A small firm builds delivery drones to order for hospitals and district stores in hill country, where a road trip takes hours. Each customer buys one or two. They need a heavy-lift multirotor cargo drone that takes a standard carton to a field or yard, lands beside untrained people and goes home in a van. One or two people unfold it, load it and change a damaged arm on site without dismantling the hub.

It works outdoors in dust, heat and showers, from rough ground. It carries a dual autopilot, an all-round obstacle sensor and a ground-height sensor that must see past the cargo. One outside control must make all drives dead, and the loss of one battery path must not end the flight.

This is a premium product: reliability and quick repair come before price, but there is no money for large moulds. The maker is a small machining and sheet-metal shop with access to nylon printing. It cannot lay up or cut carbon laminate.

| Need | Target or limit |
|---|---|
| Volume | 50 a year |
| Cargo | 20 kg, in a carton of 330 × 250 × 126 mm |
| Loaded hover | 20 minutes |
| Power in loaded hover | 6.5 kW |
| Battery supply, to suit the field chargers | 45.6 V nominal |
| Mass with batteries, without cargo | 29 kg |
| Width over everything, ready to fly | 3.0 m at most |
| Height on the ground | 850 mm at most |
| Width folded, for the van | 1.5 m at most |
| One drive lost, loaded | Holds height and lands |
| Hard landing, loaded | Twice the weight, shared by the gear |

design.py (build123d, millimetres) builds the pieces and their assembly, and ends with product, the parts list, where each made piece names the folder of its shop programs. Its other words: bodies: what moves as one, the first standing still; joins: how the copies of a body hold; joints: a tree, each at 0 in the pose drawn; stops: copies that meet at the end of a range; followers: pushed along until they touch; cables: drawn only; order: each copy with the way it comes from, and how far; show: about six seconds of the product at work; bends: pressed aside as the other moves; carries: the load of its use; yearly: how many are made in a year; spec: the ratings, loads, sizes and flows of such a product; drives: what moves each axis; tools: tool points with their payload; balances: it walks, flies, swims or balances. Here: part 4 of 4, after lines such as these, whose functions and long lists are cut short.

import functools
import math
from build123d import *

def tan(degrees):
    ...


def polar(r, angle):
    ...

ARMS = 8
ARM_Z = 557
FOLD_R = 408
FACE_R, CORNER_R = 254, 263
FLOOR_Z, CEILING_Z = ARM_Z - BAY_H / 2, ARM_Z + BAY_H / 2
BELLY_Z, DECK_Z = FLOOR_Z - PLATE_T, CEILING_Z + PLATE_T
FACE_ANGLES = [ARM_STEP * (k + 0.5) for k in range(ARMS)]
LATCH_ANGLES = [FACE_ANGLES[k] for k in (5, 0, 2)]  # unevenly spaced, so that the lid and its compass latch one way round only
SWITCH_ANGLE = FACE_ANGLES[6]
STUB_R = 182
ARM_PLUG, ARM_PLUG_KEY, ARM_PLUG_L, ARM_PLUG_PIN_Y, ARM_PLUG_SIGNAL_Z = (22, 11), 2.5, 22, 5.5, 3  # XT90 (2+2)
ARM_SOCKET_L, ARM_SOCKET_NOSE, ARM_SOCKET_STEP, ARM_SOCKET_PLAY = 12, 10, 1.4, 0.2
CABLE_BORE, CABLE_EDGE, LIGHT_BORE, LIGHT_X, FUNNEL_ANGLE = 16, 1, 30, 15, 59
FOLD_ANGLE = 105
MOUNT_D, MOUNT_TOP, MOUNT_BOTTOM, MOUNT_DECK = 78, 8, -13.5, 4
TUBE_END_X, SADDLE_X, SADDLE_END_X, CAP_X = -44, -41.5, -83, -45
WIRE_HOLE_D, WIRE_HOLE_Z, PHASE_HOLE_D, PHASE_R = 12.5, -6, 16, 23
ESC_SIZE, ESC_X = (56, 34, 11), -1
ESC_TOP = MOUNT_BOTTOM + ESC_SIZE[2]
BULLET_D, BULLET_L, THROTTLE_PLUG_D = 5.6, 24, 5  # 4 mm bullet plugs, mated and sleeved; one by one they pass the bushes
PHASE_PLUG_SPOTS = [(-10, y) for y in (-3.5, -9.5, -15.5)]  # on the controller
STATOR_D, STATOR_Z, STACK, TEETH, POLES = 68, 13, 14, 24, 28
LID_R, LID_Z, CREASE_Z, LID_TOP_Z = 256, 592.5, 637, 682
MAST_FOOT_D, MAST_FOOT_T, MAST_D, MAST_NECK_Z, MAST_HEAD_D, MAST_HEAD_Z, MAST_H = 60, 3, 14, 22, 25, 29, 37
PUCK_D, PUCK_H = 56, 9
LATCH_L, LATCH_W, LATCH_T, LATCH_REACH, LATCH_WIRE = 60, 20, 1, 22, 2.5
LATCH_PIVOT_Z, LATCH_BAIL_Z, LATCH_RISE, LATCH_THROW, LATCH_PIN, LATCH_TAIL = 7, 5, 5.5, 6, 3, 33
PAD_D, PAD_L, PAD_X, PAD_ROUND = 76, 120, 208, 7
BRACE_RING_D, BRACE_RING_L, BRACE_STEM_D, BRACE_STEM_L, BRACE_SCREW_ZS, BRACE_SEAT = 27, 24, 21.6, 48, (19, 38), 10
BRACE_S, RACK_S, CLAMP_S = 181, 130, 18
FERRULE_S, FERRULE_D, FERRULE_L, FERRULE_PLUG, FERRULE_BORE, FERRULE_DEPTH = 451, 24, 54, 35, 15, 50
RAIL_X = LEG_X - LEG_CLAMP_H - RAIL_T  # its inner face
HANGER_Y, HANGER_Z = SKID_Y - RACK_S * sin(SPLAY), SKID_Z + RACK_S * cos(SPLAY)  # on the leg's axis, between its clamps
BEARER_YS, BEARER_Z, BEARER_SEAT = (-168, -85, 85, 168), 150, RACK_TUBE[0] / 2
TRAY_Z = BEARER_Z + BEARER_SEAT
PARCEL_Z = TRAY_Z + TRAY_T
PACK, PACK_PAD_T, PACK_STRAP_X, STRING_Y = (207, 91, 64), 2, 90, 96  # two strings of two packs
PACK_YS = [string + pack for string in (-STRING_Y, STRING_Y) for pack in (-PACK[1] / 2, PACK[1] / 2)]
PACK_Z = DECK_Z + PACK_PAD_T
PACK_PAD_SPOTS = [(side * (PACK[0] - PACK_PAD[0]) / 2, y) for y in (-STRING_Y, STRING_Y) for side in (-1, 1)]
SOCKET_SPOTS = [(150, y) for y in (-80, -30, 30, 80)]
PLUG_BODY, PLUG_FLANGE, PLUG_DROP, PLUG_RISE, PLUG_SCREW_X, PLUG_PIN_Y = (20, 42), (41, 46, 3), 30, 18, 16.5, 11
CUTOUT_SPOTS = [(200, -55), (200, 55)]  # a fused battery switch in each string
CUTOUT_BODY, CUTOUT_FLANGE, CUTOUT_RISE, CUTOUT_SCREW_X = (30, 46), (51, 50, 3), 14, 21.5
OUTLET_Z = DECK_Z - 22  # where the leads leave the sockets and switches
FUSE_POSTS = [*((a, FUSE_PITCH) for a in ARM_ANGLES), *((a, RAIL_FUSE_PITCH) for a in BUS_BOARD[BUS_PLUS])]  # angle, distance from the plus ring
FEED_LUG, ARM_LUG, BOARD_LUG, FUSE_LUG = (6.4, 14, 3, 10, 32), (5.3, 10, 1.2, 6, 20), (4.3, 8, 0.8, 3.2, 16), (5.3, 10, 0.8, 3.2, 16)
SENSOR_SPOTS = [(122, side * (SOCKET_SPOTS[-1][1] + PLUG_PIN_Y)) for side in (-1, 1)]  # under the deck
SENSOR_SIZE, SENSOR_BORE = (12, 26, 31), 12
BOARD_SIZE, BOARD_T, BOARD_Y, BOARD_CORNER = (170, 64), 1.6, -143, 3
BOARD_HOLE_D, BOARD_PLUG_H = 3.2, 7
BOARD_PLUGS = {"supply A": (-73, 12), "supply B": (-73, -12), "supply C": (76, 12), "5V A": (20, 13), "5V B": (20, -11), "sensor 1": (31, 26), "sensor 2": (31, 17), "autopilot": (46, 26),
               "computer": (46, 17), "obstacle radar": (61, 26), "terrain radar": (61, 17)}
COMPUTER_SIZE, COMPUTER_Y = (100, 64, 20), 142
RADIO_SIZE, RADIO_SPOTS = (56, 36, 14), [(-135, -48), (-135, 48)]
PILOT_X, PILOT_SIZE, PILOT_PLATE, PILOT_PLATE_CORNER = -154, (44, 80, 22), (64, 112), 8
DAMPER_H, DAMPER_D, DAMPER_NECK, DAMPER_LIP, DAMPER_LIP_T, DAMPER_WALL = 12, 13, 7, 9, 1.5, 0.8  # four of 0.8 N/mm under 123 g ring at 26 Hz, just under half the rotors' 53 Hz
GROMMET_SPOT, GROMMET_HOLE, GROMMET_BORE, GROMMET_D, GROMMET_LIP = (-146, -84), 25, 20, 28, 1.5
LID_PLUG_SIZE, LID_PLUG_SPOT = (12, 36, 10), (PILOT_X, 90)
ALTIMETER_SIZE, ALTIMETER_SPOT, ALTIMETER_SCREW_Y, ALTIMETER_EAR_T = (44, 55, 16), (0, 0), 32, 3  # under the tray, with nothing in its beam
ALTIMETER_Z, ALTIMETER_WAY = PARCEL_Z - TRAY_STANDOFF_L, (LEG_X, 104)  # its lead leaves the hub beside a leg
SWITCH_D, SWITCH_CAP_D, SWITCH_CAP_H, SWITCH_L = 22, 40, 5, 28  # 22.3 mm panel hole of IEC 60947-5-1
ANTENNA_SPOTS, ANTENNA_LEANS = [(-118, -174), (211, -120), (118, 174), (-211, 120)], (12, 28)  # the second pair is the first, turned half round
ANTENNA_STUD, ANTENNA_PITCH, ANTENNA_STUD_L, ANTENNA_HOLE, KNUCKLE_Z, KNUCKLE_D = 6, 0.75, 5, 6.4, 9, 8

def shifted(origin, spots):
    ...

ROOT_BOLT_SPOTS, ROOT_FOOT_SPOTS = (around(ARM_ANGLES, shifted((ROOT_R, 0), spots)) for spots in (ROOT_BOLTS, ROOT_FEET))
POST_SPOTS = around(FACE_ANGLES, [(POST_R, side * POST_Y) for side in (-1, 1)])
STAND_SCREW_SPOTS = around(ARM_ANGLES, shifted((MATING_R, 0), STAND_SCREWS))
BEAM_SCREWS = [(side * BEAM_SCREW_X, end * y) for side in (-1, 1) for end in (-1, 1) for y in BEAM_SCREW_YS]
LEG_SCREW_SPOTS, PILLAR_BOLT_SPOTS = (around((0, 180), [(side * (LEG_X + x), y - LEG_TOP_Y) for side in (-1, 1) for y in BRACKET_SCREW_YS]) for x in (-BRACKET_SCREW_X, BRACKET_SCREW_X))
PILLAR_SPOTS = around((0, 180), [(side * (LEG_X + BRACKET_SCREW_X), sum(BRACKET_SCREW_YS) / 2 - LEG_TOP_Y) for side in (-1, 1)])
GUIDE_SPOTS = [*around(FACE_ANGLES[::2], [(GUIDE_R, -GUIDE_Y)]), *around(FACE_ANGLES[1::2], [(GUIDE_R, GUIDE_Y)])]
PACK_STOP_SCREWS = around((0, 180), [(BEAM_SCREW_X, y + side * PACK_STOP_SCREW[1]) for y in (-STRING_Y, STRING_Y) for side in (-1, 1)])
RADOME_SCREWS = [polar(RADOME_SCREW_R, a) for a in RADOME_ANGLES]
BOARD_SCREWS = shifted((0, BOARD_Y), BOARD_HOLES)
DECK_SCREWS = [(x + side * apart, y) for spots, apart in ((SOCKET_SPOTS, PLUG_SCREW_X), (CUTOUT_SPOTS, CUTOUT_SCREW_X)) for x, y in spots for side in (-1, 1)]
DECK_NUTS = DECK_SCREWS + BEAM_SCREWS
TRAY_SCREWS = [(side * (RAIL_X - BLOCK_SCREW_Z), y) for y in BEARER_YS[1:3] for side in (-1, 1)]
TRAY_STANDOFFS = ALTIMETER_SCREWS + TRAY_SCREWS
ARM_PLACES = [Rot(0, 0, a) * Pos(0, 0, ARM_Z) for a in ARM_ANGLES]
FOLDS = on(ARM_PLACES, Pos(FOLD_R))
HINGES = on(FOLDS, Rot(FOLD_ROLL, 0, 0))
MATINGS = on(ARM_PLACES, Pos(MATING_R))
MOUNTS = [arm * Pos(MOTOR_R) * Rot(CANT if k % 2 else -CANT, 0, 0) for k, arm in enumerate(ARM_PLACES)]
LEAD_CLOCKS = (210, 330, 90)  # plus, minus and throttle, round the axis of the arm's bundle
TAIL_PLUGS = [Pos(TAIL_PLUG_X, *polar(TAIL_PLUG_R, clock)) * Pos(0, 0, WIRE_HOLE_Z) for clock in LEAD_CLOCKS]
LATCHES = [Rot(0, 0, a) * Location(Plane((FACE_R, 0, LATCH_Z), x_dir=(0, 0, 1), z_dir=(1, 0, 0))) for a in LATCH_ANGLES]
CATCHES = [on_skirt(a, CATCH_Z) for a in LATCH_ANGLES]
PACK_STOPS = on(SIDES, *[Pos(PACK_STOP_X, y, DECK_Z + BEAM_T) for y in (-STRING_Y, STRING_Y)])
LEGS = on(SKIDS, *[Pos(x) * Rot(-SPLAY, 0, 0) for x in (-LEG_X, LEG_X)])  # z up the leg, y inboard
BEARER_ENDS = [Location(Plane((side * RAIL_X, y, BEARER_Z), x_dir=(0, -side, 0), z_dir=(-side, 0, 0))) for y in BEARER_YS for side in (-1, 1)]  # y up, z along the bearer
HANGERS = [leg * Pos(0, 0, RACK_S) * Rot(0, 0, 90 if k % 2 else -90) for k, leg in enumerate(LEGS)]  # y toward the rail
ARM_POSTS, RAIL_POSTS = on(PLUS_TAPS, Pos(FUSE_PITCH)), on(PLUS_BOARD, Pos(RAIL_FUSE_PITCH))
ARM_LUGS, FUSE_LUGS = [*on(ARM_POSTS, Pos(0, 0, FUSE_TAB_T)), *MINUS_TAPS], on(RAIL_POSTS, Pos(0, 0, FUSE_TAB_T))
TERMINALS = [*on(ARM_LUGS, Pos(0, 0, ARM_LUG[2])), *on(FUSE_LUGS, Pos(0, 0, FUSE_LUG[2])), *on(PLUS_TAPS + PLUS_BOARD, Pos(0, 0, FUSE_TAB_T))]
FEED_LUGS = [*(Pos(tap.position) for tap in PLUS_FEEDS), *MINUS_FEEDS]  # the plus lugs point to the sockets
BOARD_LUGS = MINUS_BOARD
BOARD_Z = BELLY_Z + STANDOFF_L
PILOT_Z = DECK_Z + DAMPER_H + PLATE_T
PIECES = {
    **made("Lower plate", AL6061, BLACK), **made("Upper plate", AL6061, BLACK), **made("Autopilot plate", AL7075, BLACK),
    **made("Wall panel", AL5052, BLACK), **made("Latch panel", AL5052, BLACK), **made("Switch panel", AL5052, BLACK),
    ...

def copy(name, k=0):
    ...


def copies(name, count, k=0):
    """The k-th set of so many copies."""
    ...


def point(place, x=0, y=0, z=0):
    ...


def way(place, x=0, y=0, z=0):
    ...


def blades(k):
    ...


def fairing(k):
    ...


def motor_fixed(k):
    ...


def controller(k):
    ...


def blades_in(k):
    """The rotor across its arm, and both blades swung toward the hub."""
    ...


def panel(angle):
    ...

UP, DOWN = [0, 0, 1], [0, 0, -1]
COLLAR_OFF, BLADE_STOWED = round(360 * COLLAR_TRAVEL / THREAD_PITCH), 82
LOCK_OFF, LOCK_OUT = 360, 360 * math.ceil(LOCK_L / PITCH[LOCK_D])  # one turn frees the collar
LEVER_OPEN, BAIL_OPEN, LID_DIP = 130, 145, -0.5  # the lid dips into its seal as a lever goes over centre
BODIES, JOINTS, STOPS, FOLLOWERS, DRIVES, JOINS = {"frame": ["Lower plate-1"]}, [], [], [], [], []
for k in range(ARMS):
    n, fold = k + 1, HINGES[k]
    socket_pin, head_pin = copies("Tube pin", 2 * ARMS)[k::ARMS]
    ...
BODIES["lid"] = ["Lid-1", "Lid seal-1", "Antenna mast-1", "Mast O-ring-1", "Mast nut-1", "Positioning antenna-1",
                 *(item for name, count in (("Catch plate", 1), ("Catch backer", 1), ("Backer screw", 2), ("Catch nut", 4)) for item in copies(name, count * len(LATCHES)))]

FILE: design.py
for k, latch in enumerate(LATCHES):
    n = k + 1
    BODIES[f"lever {n}"], BODIES[f"bail {n}"] = [copy("Latch lever", k)], [copy("Latch bail", k)]
    JOINTS += [{"name": f"lever {n}", "type": "hinge", "on": "frame", "moves": f"lever {n}", "at": point(latch, z=LATCH_PIVOT_Z), "axis": way(latch, y=1), "range": [0, LEVER_OPEN],
                "after": {"lid": LID_DIP}, "holds_by": "hand"},  # only open is it free: shut, the seal's push holds it 2 mm past centre
               {"name": f"bail {n}", "type": "hinge", "on": f"lever {n}", "moves": f"bail {n}", "at": point(latch, -LATCH_THROW, 0, LATCH_BAIL_Z), "axis": way(latch, y=-1), "range": [-10, BAIL_OPEN + 10]}]
    FOLLOWERS += [{"joint": f"bail {n}", "between": [copy("Latch bail", k), copy("Catch plate", k)], "pushed": True}]  # no spring: a finger hooks the bail on and off
JOINTS += [{"name": "lid", "type": "slide", "on": "frame", "moves": "lid", "at": [0, 0, LID_Z], "axis": UP, "range": [LID_DIP, 90], "lifts_off": True, "comes_out": True,
            "after": {f"{name} {k + 1}": angle for name, angle in (("bail", BAIL_OPEN), ("lever", LEVER_OPEN)) for k in range(len(LATCHES))}}]

for k in range(len(LEGS)):
    leg, skid = copy("Leg tube", k), copy("Skid tube", k // 2)
    JOINS += [[copy("Leg ferrule", k), leg, "glue"], [copy("Leg pin", k), copy("Leg ferrule", k), "glue"], [copy("Foot spigot", k), leg, "glue"], [copy("Foot tee", k), skid, "glue"],
              [copy("Brace tee", k), leg, "clamp"], [copy("Brace tee", k), copy("Brace tube", k // 2), "glue"], [copy("Pad", k), skid, "press"], [copy("Skid cap", k), skid, "glue"],
              *([clamp, leg, "clamp"] for clamp in copies("Leg clamp", 4, k))]
BEARERS = (("Bearer tube", "Tray block"), ("Outer bearer tube", "Bearer tee"))
JOINS += [[end, copy(tube_name, k), "glue"] for tube_name, end_name in BEARERS for k in range(2) for end in copies(end_name, 2, k)]
JOINS += [[insert, "Bus carrier-1", "glue"] for insert in copies("Post insert", len(FUSE_POSTS))]
CLINCHED = {"Lower plate-1": [*copies("Belly nut", len(RADOME_SCREWS)), *copies("Board standoff", len(BOARD_SCREWS))], "Upper plate-1": copies("Deck nut", len(DECK_NUTS)),
            "Cargo tray-1": copies("Tray standoff", len(TRAY_STANDOFFS))}
JOINS += [[nut, plate, "press"] for plate, nuts in CLINCHED.items() for nut in nuts]  # the plate's metal flows into an undercut that isn't drawn
JOINS += [["Lid seal-1", "Lid-1", "glue"], ["Positioning antenna-1", "Antenna mast-1", "glue"], *([pad, "Upper plate-1", "glue"] for pad in copies("Battery pad", len(PACK_PAD_SPOTS))),
          [copy("Cable bush", ARMS), "Lower plate-1", "press"], ["Grommet-1", "Upper plate-1", "snap"], *([damper, plate, "snap"] for damper in copies("Damper", 4) for plate in ("Upper plate-1", "Autopilot plate-1"))]
TAPED = {"Autopilot plate-1": ["Autopilot-1"], "Lower plate-1": ["Computer-1", "Data radio-1", "Control receiver-1"], "Upper plate-1": ["Lid connector-1", *copies("Current sensor", 2)]}
JOINS += [[unit, plate, "glue"] for plate, units in TAPED.items() for unit in units]  # mounting tape, which is peeled to change them
STRAPPED = [*((loop, "Cargo tray-1") for loop in (*copies("Cross strap", 2), "Long strap-1")),
            *((loop, held) for k in range(2) for loop in copies("Battery strap", 2, k) for held in (*copies("Battery", 2, k), "Upper plate-1"))]
JOINS += [[loop, held, "tie"] for loop, held in STRAPPED]  # drawn tight and shut by hook and loop


# ---------------------------------------------------------------- wiring
# 45.6 V rail (52.2 V full): two strings of two 6S packs, 140 A in loaded hover and 448 A at full throttle. Each string has 25 mm2 leads, 250 A plugs and a Hall sensor,
#   and between its packs a solid-state switch with a 250 A fuse. It feeds the bus rings by M6 lugs. One string alone bears the hover.
# Stop: each battery switch is held on by its own contact of the safety switch. Pressed, that leaves the rings and all drives dead; one broken lead drops one string only.
# Motors: each speed controller (60 A) takes two 12 AWG leads from the rings through its own 70 A fuse, and drives its motor by three 12 AWG leads with bullet plugs.
#   Its throttle pair comes from the autopilot. Supply and throttle pass one keyed plug (90 A peak) at the arm's root, and plugs of their own in the tube's end,
#   where the plus lead's bullet is the socket and the minus lead's the pin. The motors have no encoders or brakes.
# 5 V rails A and B, 3 A each, to the autopilot's two inputs: each has its own 3.15 A fuse on the plus ring, its own leads, and on the power board a surge clamp,
#   a blocking diode, 220 uF and a converter for 18 to 75 V. A shorted arm pulls the rings to 25 V until its fuse melts, in about 3 ms: the converters work on,
#   and with no supply at all each capacitor feeds the autopilot for 20 ms. Each rail feeds one current sensor. The autopilot feeds the positioning antenna and both radios.
# 12 V rail, 1.67 A, with the CAN bus in the same leads, to the computer and both radars: from inlet C, with its own ring fuse, leads, clamp, diode and converter.
# Leads end in keyed plugs or in lugs; the small plugs on the avionics, and the ties that hold the leads, are not drawn
def cable(d, colour, corners, bodies=None):
    """A lead along straight runs between the corners, each rounded to 3.3 diameters."""
    spots, bodies = [Vector(*corner) for corner in corners], bodies or ["frame"] * len(corners)
    runs = [(b - a).normalized() for a, b in zip(spots, spots[1:])]
    through = [(bodies[0], spots[0], runs[0])]
    for body, spot, before, after in zip(bodies[1:], spots[1:], runs, runs[1:]):
        back = 3.3 * d * tan(before.get_angle(after) / 2)
        through += [(body, spot - before * back, before), (body, spot + after * back, after)] if back > 1 else [(body, spot, (before + after).normalized())]
    through += [(bodies[-1], spots[-1], runs[-1])]
    return {"d": d, "finish": f"{colour} rubber", "through": [[body, [round(v, 2) for v in spot], [round(v, 4) for v in run]] for body, spot, run in through]}


def from_lug(place, lug, *further):
    """The mouth of a lug's barrel, and points so much further on."""
    return [point(place, lug[4] + x, 0, lug[3] / 2) for x in (0, *further)]


def from_board(name, z):
    x, y = BOARD_PLUGS[name]
    return [(x, BOARD_Y + y, BOARD_Z + BOARD_T + BOARD_PLUG_H), (x, BOARD_Y + y, z)]

def through_arm(k, d, colour, start, pin, lead):
    """One lead's three lengths: from the hub to the arm's socket; from the plug across the fold, with loose turns for slack; and the controller's tail."""
    arm, mount, body, clock = ARM_PLACES[k], MOUNTS[k], f"arm {k + 1}", LEAD_CLOCKS[lead]
    (y, z), plug = polar(BUNDLE_R, clock), mount * TAIL_PLUGS[lead]
    hub = [*start, *(point(MATINGS[k], -ARM_SOCKET_L - x, *pin) for x in (12, 0))]
    inside = [*(point(MATINGS[k], ARM_PLUG_L + x, *pin) for x in (0, 15)), point(arm, CORNER_R, y, z), point(arm, FOLD_R - LIGHT_X, y, z)]
    slack = [point(arm, FOLD_R + SLACK_X + SLACK_PITCH * turned / 360, *polar(SLACK_R, clock + turned)) for turned in range(0, 360 * SLACK_TURNS + 1, 45)]
    outside = [*(point(arm, FOLD_R + x, y, z) for x in (LIGHT_X, BRAID_XS[1], BRAID_XS[1] + 10)), *slack, point(plug, -BULLET_L), point(plug, -BULLET_L / 2)]
    tail = [point(plug, BULLET_L / 2), point(plug, BULLET_L), *(point(mount, x, y, z + WIRE_HOLE_Z) for x in (2 * TUBE_END_X, ESC_X - ESC_SIZE[0] / 2))]
    return [cable(d, colour, hub), cable(d, colour, inside + outside, ["frame"] * len(inside) + [body] * len(outside)), cable(d, colour, tail, [body] * len(tail))]


FEED_D, WIRE_D, PHASE_D, SIGNAL_D = 10, 4.5, 3.4, 2  # silicone wire of 25 mm2 and 12 AWG, 12 AWG in thin PTFE, and a thin pair
BUNDLE_R = 2.7
SLACK_R, SLACK_X, SLACK_PITCH, SLACK_TURNS = 12, 130, 64, 4  # the turns give what folding takes, and let the controller's plugs be drawn out of the tube's end
BRAID_D, BRAID_XS = 11.5, (-60, 90)  # a stiff braided sleeve over the leads at the fold, tied in the stub, so that it slides back into the arm and leaves no loop
PHASE_LOOP_X, PHASE_Z = 24.5, ESC_TOP + BULLET_D / 2  # the phase leads loop over the controller, so that its cover comes 60 mm down to be plugged
HIGH_Z, GROMMET_TOP_Z = CEILING_Z - 12, DECK_Z + DAMPER_H + 12
CABLES = []
for k, (arm, mount, fold) in enumerate(zip(ARM_PLACES, MOUNTS, FOLDS)):
    body, z = f"arm {k + 1}", HIGH_Z + 2 * (k % 4)
    x, y = shifted(GROMMET_SPOT, [polar(GROMMET_BORE / 2 - SIGNAL_D, 180 * k / (ARMS - 1))])[0]
    throttle = [(x, -PILOT_SIZE[1] / 2, PILOT_Z + 4), (x, y, PILOT_Z + 4), (x, y, z), point(arm, 95, 0, z - ARM_Z), point(arm, 125, 0, z - ARM_Z)]
    CABLES += [*through_arm(k, WIRE_D, "red", from_lug(ARM_LUGS[k], ARM_LUG, 12), (-ARM_PLUG_PIN_Y, 0), 0),
               *through_arm(k, WIRE_D, "black", from_lug(ARM_LUGS[ARMS + k], ARM_LUG, 45), (ARM_PLUG_PIN_Y, 0), 1), *through_arm(k, SIGNAL_D, "white", throttle, (0, ARM_PLUG_SIGNAL_Z), 2),
               cable(BRAID_D, "black", [point(fold, x) for x in (BRAID_XS[0], -LIGHT_X, LIGHT_X, BRAID_XS[1])], ["frame", "frame", body, body])]
    for colour, lane, (plug_x, back) in zip(("blue", "yellow", "black"), (-3.5, 0, 3.5), PHASE_PLUG_SPOTS):
        x, y = PHASE_LOOP_X + lane, PHASE_R + lane
        corners = [(-2, y, MOUNT_TOP + STATOR_Z - 2.8), (-2, y, PHASE_Z), (x, y, PHASE_Z), (x, back, PHASE_Z), (plug_x + BULLET_L / 2, back, PHASE_Z)]
        CABLES += [cable(PHASE_D, colour, [point(mount, *corner) for corner in corners], [body] * len(corners))]

PLUG_TOP_Z, LEAD_Z = DECK_Z + PLUG_FLANGE[2] + PLUG_RISE, PACK_Z + PACK[2] - 11
for (x, y), pack_y in zip(SOCKET_SPOTS, PACK_YS):
    side = math.copysign(1, y)
    lead_y = pack_y - side * (26 if abs(pack_y) > STRING_Y else 20)
    CABLES += [cable(FEED_D, colour, [(PACK[0] / 2, lead_y + pin, LEAD_Z), (x, y + pin, LEAD_Z), (x, y + pin, PLUG_TOP_Z)]) for colour, pin in (("red", -side * PLUG_PIN_Y), ("black", side * PLUG_PIN_Y))]
SWITCH_BACK, SOCKET_FACES = FACE_R - SWITCH_L, [SOCKET_SPOTS[0][0] + side * PLUG_BODY[0] / 2 for side in (-1, 1)]
for k, (side, (x, y), sensor) in enumerate(zip((-1, 1), CUTOUT_SPOTS, SENSOR_SPOTS)):
    plus, first, second, minus = (side * (spot[1] + pin) for spot in SOCKET_SPOTS[2:] for pin in (-PLUG_PIN_Y, PLUG_PIN_Y))
    (inner, outer), face, lane = SOCKET_FACES, x - CUTOUT_BODY[0] / 2, SOCKET_FACES[1] + 11 - 2 * side
    stop = [(*polar(r, SWITCH_ANGLE), z + 2 * side) for r, z in ((SWITCH_BACK, ARM_Z), (SWITCH_BACK - 20, ARM_Z), (STUB_R - 10, HIGH_Z + 4))]
    CABLES += [*(cable(FEED_D, "red", [(outer, link, OUTLET_Z), (face, link, OUTLET_Z)]) for link in (first, second)),
               cable(FEED_D, "red", [*from_lug(FEED_LUGS[k], FEED_LUG, 11), (inner - 11, plus, OUTLET_Z), (inner, plus, OUTLET_Z)]),
               cable(FEED_D, "black", [*from_lug(FEED_LUGS[2 + k], FEED_LUG, 28), (sensor[0] - 20, minus, OUTLET_Z), (inner, minus, OUTLET_Z)]),
               cable(SIGNAL_D, "black", [(outer, minus, OUTLET_Z), (x, minus, OUTLET_Z), (x, y + side * CUTOUT_BODY[1] / 2, OUTLET_Z)]),
               cable(3, "yellow", [*stop, (130, -112, HIGH_Z + 4 + 2 * side), (lane, -112, HIGH_Z + 4), (lane, y, HIGH_Z + 4), (face, y, HIGH_Z + 4)]),
               cable(SIGNAL_D, "grey", [*from_board(f"sensor {k + 1}", HIGH_Z + 4), (sensor[0] - 22, sensor[1], HIGH_Z + 4), (sensor[0] - SENSOR_SIZE[0] / 2, sensor[1], HIGH_Z + 4)])]
for k, name in enumerate(("supply A", "supply B", "supply C")):
    for colour, start, dx in (("red", from_lug(FUSE_LUGS[k], FUSE_LUG, 6), 2.5), ("black", from_lug(BOARD_LUGS[k], BOARD_LUG, 8), -2.5)):
        CABLES += [cable(SIGNAL_D, colour, [*start, *[(x + dx, y, z) for x, y, z in from_board(name, ARM_Z + 4)][::-1]])]
for name, d, colour, dx in (("5V A", 2.5, "red", -6), ("5V B", 2.5, "red", 6), ("autopilot", 4, "grey", 0)):
    x, y = GROMMET_SPOT[0] + dx, GROMMET_SPOT[1] - 3
    CABLES += [cable(d, colour, [*from_board(name, HIGH_Z - 8), (x, y, HIGH_Z - 8), (x, y, GROMMET_TOP_Z), (x, -PILOT_SIZE[1] / 2, GROMMET_TOP_Z)])]
for (x, y), dx in zip(RADIO_SPOTS, (-3, 3)):
    hole = (GROMMET_SPOT[0] + dx, GROMMET_SPOT[1] + 4)
    CABLES += [cable(3.2, "grey", [(x, y, FLOOR_Z + RADIO_SIZE[2]), (x, y, HIGH_Z - 4), (*hole, HIGH_Z - 4), (*hole, GROMMET_TOP_Z + 6), (hole[0], -PILOT_SIZE[1] / 2, GROMMET_TOP_Z + 6)])]
for name, (x, y), z in (("computer", (20, COMPUTER_Y), FLOOR_Z + COMPUTER_SIZE[2]), ("obstacle radar", (0, 0), BELLY_Z)):
    CABLES += [cable(3, "grey", [*from_board(name, HIGH_Z + 4), (x, y, HIGH_Z + 4), (x, y, z)])]
LEG_LEAD_Y, RAIL_LEAD_X, UNDER_BEARERS_Z = BRACE_RING_D / 2 + 1.5, RAIL_X - 10, BEARER_Z - BEARER_SEAT - 2
CABLES += [cable(3, "black", [*from_board("terrain radar", HIGH_Z + 7), (90, 114, HIGH_Z + 7), (*ALTIMETER_WAY, HIGH_Z + 7), (*ALTIMETER_WAY, BELLY_Z - 45),  # tied down a rear leg and along the rack
                              point(LEGS[2], 0, LEG_LEAD_Y, FERRULE_S - 20), point(LEGS[2], 0, LEG_LEAD_Y, BRACE_S + 5), (RAIL_LEAD_X, HANGER_Y - 45, TRAY_Z + 15), (RAIL_LEAD_X, BEARER_YS[-1] + 30, UNDER_BEARERS_Z),
                              (RAIL_LEAD_X, BEARER_YS[-1] - 20, UNDER_BEARERS_Z), (45, BEARER_YS[2] + 30, UNDER_BEARERS_Z), (45, BEARER_YS[2] - 30, UNDER_BEARERS_Z), (45, ALTIMETER_SPOT[1], ALTIMETER_Z - 8),
                              (ALTIMETER_SIZE[0] / 2, ALTIMETER_SPOT[1], ALTIMETER_Z - 8)])]
COAX_D, COAX_Z, RADIO_TOP_Z = 1.13, FLOOR_Z + RADIO_SIZE[2] + 8, FLOOR_Z + RADIO_SIZE[2]
COAX_PORTS = [(x + dx, y + math.copysign(10, y)) for (x, y), ports in zip(RADIO_SPOTS, ((-20, 20), (20, -20))) for dx in ports]
COAX_WAYS = [[(-93, -169, FLOOR_Z + 8), (-93, -114, FLOOR_Z + 8)], [(200, -105, FLOOR_Z + 8), (110, -85, FLOOR_Z + 8), (95, -70, HIGH_Z), (0, -80, HIGH_Z)],
             [(93, 169, FLOOR_Z + 8), (93, 114, FLOOR_Z + 8), (93, 114, HIGH_Z), (*COAX_PORTS[2], HIGH_Z)], [(-200, 105, FLOOR_Z + 8)]]
for (x, y), between, port in zip(ANTENNA_SPOTS, COAX_WAYS, COAX_PORTS):
    CABLES += [cable(COAX_D, "black", [(x, y, BELLY_Z + ANTENNA_STUD_L), (x, y, FLOOR_Z + 10), *between, (*port, COAX_Z + 10), (*port, RADIO_TOP_Z)])]
OVER_PACKS_Z = PACK_Z + PACK[2] + 5
LID_PLUG_Z, (LID_PLUG_IN, LID_PLUG_OUT) = DECK_Z + LID_PLUG_SIZE[2] / 2, (LID_PLUG_SPOT[1] + side * LID_PLUG_SIZE[1] / 2 for side in (1, -1))
CABLES += [cable(3, "black", [(0, 0, LID_TOP_Z + MAST_H), (0, 0, OVER_PACKS_Z), (70, -30, OVER_PACKS_Z), (70, 122, OVER_PACKS_Z), (PILOT_X, 122, OVER_PACKS_Z),  # a loop, to lift the lid and unplug it
                              (PILOT_X, 122, LID_PLUG_Z), (PILOT_X, LID_PLUG_IN, LID_PLUG_Z)], ["lid"] * 2 + ["frame"] * 5),
           cable(3, "black", [(PILOT_X, LID_PLUG_OUT, LID_PLUG_Z), (PILOT_X, LID_PLUG_OUT - 7, LID_PLUG_Z), (PILOT_X, PILOT_SIZE[1] / 2 + 13, GROMMET_TOP_Z), (PILOT_X, PILOT_SIZE[1] / 2, GROMMET_TOP_Z)])]


# ---------------------------------------------------------------- order of assembly
def put(names, origin=None, travel=30):
    names = [names] if isinstance(names, str) else list(names)
    return {"put": names, "from": origin, "travel": travel} if origin else {"put": names}


def group(name, steps, origin, travel):
    return [{"group": name, "steps": steps}, put("@" + name, origin, travel)]


def side_frame(side):
    """Two legs with their brace and skid."""
    pair, leg = (2 * side, 2 * side + 1), LEGS[2 * side]
    up, down, inboard, outboard = way(leg, z=1), way(leg, z=-1), way(leg, y=1), way(leg, y=-1)
    ends = [way(leg, x=-1), way(leg, x=1)]
    steps = [put(copy("Brace tube", side)), *(put(copy("Brace tee", k), end, 40) for k, end in zip(pair, ends)), put(copies("Leg tube", 2, side), up, 160),
             put(copies("Foot spigot", 2, side), down, 45), put(copies("Leg ferrule", 2, side), up, 45), *(put(copy("Leg pin", k), end) for k, end in zip(pair, ends)),
             put(copies("Tee nut", 4, side), inboard, 15), put(copies("Tee screw", 4, side), outboard)]
    skid = [put(copy("Skid tube", side))]
    for k, end in zip(pair, ends):
        skid += [put(copy("Foot tee", k), end, 170), put(copy("Pad", k), end, PAD_L + 10), put(copy("Skid cap", k), end)]
    steps += [*group(f"skid {side + 1}", skid, down, 40), put(copies("Foot screw", 2, side), outboard)]
    return [*group(f"side frame {side + 1}", steps, down, 60), put(copies("Leg bolt", 4, side), ends[0], 45), put(copies("Leg nut", 4, side), ends[1], 15)]


def rack():
    """Built on the bench and lifted between the legs, whose inner clamp halves are already on them."""
    left, right = [-1, 0, 0], [1, 0, 0]
    steps = [put("Rack rail-1")]
    for tube_name, end_name in BEARERS:
        for k in range(2):
            bearer = [put(copy(tube_name, k)), *(put(end, side) for end, side in zip(copies(end_name, 2, k), (left, right)))]
            steps += group(f"{tube_name.lower()} {k + 1}", bearer, right, 20)
    steps += [put("Rack rail-2", right, 20), *(put(copies("Rail screw", len(BEARER_ENDS))[k::2], side) for k, side in enumerate((left, right))),
              *group("tray", [put("Cargo tray-1"), put(copies("Tray standoff", len(TRAY_STANDOFFS)), UP)], UP, 30), put(copies("Tray screw", len(TRAY_SCREWS)), DOWN),
              put("Terrain radar-1", DOWN), put(copies("Altimeter screw", 2), DOWN)]
    steps = [*(put(copies("Leg clamp", 4, k)[:2], way(hanger, y=1), 20) for k, hanger in enumerate(HANGERS)), *group("rack", steps, DOWN, 200)]
    for k, hanger in enumerate(HANGERS):
        steps += [put(copies("Leg clamp", 4, k)[2:], way(hanger, y=-1), 20), put(copies("Hanger screw", 4, k), way(hanger, y=-1), 45), put(copies("Hanger nut", 4, k), way(hanger, y=1), 10)]
    return steps


def folding_arm(k):
    """Built and wired on the bench, and pushed into its clamp and socket from outside."""
    out, back, up, down = way(FOLDS[k], x=1), way(FOLDS[k], x=-1), way(MOUNTS[k], z=1), way(MOUNTS[k], z=-1)
    drive = [put(copy("Motor mount", k)), put(copy("Cable bush", k), back, 50), put(copy("Tube bung", k), back, 50), put(copy("Phase bush", k), down),
             put([*motor_fixed(k), copy("Motor bell", k), copy("Motor magnets", k)], up), put(copies("Motor screw", 4, k), down),
             *group(f"cover {k + 1}", [put(copy("Mount cover", k)), put(controller(k), up)], down, 30), put(copies("Cover screw", 3, k), down)]
    steps = [put(copy("Fold head", k)), put(copy("Collar O-ring", k), back), put(copy("Fold socket", k), back),
             put(copy("Fold pin", k), way(HINGES[k], y=1), 40), put(copy("Fold screw", k), way(HINGES[k], y=-1)), put(copy("Collar", k), back, 110), put(copy("Lock screw", k), DOWN, 15),
             put(copy("Stub tube", k), back, 50), put(fairing(k), back, 160), put(copy("Plug holder", k), back), put(copy("Arm plug", k), back),
             put(copy("Arm tube", k), out, 60), put([copy("Tube pin", k), copy("Tube pin", ARMS + k)], DOWN, 15),
             *group(f"drive {k + 1}", drive, out, 120), put(copy("Mount cap", k), up), put(copy("Clock screw", k), up), put(copies("Cap screw", 4, k), up)]
    return group(f"folding arm {k + 1}", steps, out, 100)


def arm_socket(k):
    return group(f"arm socket {k + 1}", [put(copy("Socket stand", k)), put(copy("Arm socket", k), way(MATINGS[k], x=1))], UP, 70)


def propeller(k):
    up = way(MOUNTS[k], z=1)
    stack = [copies("Blade sleeve", 2, k), copies("Disc spring", 2, k), copies("Blade shim", 2, k), blades(k), copies("Blade washer", 2, k), copy("Propeller plate", k), copies("Blade screw", 2, k)]
    steps = [put(copy("Propeller hub", k)), *(put(layer, up) for layer in stack)]
    return [*group(f"propeller {k + 1}", steps, up, 30), put(copies("Hub screw", 2, k), up, 40)]


def wall(k):
    angle = FACE_ANGLES[k]
    out, back, steps = [*polar(1, angle), 0], [*polar(-1, angle), 0], [put(panel(angle))]
    if angle in LATCH_ANGLES:
        i = LATCH_ANGLES.index(angle)
        steps += [put([copy("Latch base", i), copy("Latch lever", i), copy("Latch bail", i)], out), put(copies("Latch screw", 2, i), back)]
    if angle == SWITCH_ANGLE:
        steps += [put("Safety switch-1", out, 40), put("Switch nut-1", back, 40)]
    return [*(group(f"wall {k + 1}", steps, out, 40) if steps[1:] else [put(panel(angle), out)]), put(copies("Panel screw", 4, k), out)]


def lid():
    steps = [put("Lid-1"), put("Lid seal-1", DOWN), put("Mast O-ring-1", UP), put("Antenna mast-1", UP), put("Mast nut-1", DOWN), put("Positioning antenna-1", UP)]
    for k, spot in enumerate(CATCHES):
        steps += [put([copy("Catch plate", k), *copies("Backer screw", 2, k)], way(spot, z=1)), put(copy("Catch backer", k), way(spot, z=-1), 15), put(copies("Catch nut", 4, k), way(spot, z=-1), 15)]
    built, placed = group("lid", steps, UP, 100)
    return [built, {**placed, "aside": {copy("Latch bail", k): [*polar(LATCH_REACH, angle), 0] for k, angle in enumerate(LATCH_ANGLES)}}]  # the bails swing out on their pivots


def antenna(k):
    return put([copy("Antenna base", k), copy("Antenna blade", k)], DOWN, 10)


ORDER = [
    put("Lower plate-1"), put(copies("Belly nut", len(RADOME_SCREWS)), UP), put(copies("Board standoff", len(BOARD_SCREWS)), DOWN), put(copy("Cable bush", ARMS), UP),
    put(copies("Post", len(POST_SPOTS)), UP), put(copies("Lower post screw", len(POST_SPOTS)), DOWN), put(copies("Leg bracket", 4), DOWN), put(copies("Bracket screw", len(LEG_SCREW_SPOTS)), UP),
    put(copies("Root saddle", ARMS), UP), put(copies("Root screw", len(ROOT_FOOT_SPOTS)), DOWN),
    *group("carrier", [put("Bus carrier-1"), put(copies("Post insert", len(FUSE_POSTS)), UP)], UP, 70),
    put("Obstacle radar-1", DOWN), put(copies("Radar screw", 3), UP), put("Radome-1", DOWN, 50), put(copies("Radome screw", 4), DOWN),
    put("Power board-1", UP), put(copies("Board screw", 6), UP),
    put(["Plus bus-1", "Minus bus-1"], UP), put(copies("Bus screw", 6), UP), put([*copies("Arm fuse", ARMS), *copies("Rail fuse", len(RAIL_POSTS))], UP),
    put(["Computer-1", "Data radio-1", "Control receiver-1"], UP), *(step for k in range(ARMS) for step in arm_socket(k)), put(copies("Stand screw", len(STAND_SCREW_SPOTS)), DOWN),
    put([*copies("Cable lug", len(ARM_LUGS)), *copies("Fuse lug", len(FUSE_LUGS)), *copies("Board lug", len(BOARD_LUGS))], UP),  # on the short leads of the sockets and the board
    put(copies("Terminal washer", len(TERMINALS)), UP), put([*copies("Terminal screw", len(TERMINALS)), *copies("Board lug screw", len(BOARD_LUGS))], UP),
    *(antenna(k) for k in range(len(ANTENNA_SPOTS))), put(copies("Antenna nut", len(ANTENNA_SPOTS)), UP), put(copies("Leg pillar", len(PILLAR_SPOTS)), UP, 70),
    *group("upper deck", [put("Upper plate-1"), put(copies("Deck nut", len(DECK_NUTS)), DOWN), put(copies("Root cap", ARMS), DOWN), put(copies("Root screw", len(ROOT_FOOT_SPOTS), 1), UP),
                          put(copies("Deck beam", 2), UP), put(copies("Beam screw", len(BEAM_SCREWS)), UP), put("Grommet-1", UP), put(copies("Damper", 4), UP), put("Autopilot plate-1", UP), put("Autopilot-1", UP),
                          put(copies("Battery pad", len(PACK_PAD_SPOTS)), UP), *(put([copy("Battery socket", k), copy("Battery plug", k)], UP, 40) for k in range(4)),  # the plugs come with the packs, and are pushed in last
                          put(copies("Battery switch", 2), UP, 40), put(copies("Deck screw", len(DECK_SCREWS)), UP), put(copies("Current sensor", 2), DOWN),
                          put([*copies("Lid guide", len(GUIDE_SPOTS)), *copies("Battery stop", len(PACK_STOPS)), "Lid connector-1"], UP),
                          put([*copies("Guide screw", len(GUIDE_SPOTS)), *copies("Stop screw", len(PACK_STOP_SCREWS))], DOWN)], UP, 60),
    put(copies("Upper post screw", len(POST_SPOTS)), UP), put(copies("Pillar bolt", len(PILLAR_BOLT_SPOTS)), UP, 80),
    *(step for k in range(ARMS) for step in folding_arm(k)), put(copies("Stub screw", ARMS), UP), put(copies("Root bolt", len(ROOT_BOLT_SPOTS)), UP, 45),
    {"put": copies("Feed lug", 4)[:2], "path": [[0, 0, 30], [-25, 0, 0], [0, 0, 40]]}, put(copies("Feed lug", 4)[2:], UP, 40), put(copies("Feed washer", 4), UP, 50), put(copies("Feed screw", 4), UP, 50),
    *(step for k in range(ARMS) for step in wall(k)), *side_frame(0), *side_frame(1), *rack(), *(step for k in range(ARMS) for step in propeller(k)),
    *(put(pack, UP, 80) for pack in copies("Battery", 4)), {"put": copies("Battery strap", 4), "in_place": "threaded"}, *lid(),
    {"put": ["Parcel-1"], "path": [[0, 0, 5], [500, 0, 0]]}, {"put": copies("Cross strap", 2), "in_place": "threaded"}, {"put": ["Long strap-1"], "in_place": "threaded"},
]


def all_arms(joint, value):
    return {joint.format(k + 1): value for k in range(ARMS)}


product = {
    "name": "Heavy-lift cargo octocopter",
    "yearly": 50,
    "pieces": PIECES,
    "bodies": BODIES,
    "joins": JOINS,
    "joints": JOINTS,
    "stops": STOPS,
    "followers": FOLLOWERS,
    "bends": [["Lid seal-1", "Upper plate-1"]],
    "drives": DRIVES,
    "tools": [{"on": "Cargo tray-1", "at": [0, 0, PARCEL_Z], "payload_kg": 20}],
    "balances": True,
    "carries": [{"on": ["Cargo tray-1"], "newtons": 200}],
    "cables": CABLES,
    "order": ORDER,
    "show": [{"move": all_arms("rotor {}", 360), "seconds": 1}, {"move": {f"rotor {k + 1}": 2160 + blades_in(k)[f"rotor {k + 1}"] for k in range(ARMS)}, "seconds": 2.5, "steady": True},
             {"move": {**all_arms("blade {}a", BLADE_STOWED), **all_arms("blade {}b", -BLADE_STOWED), **all_arms("lock {}", LOCK_OFF)}, "seconds": 0.6},
             {"move": all_arms("collar {}", COLLAR_OFF), "seconds": 0.8}, {"move": all_arms("fold {}", FOLD_ANGLE), "seconds": 2}],
    "spec": {"grams": 29000, "volts": 45.6, "watts": 6500, "run_hours": 0.33,
             "size": [None, None, LID_TOP_Z + MAST_H + PUCK_H]},
}
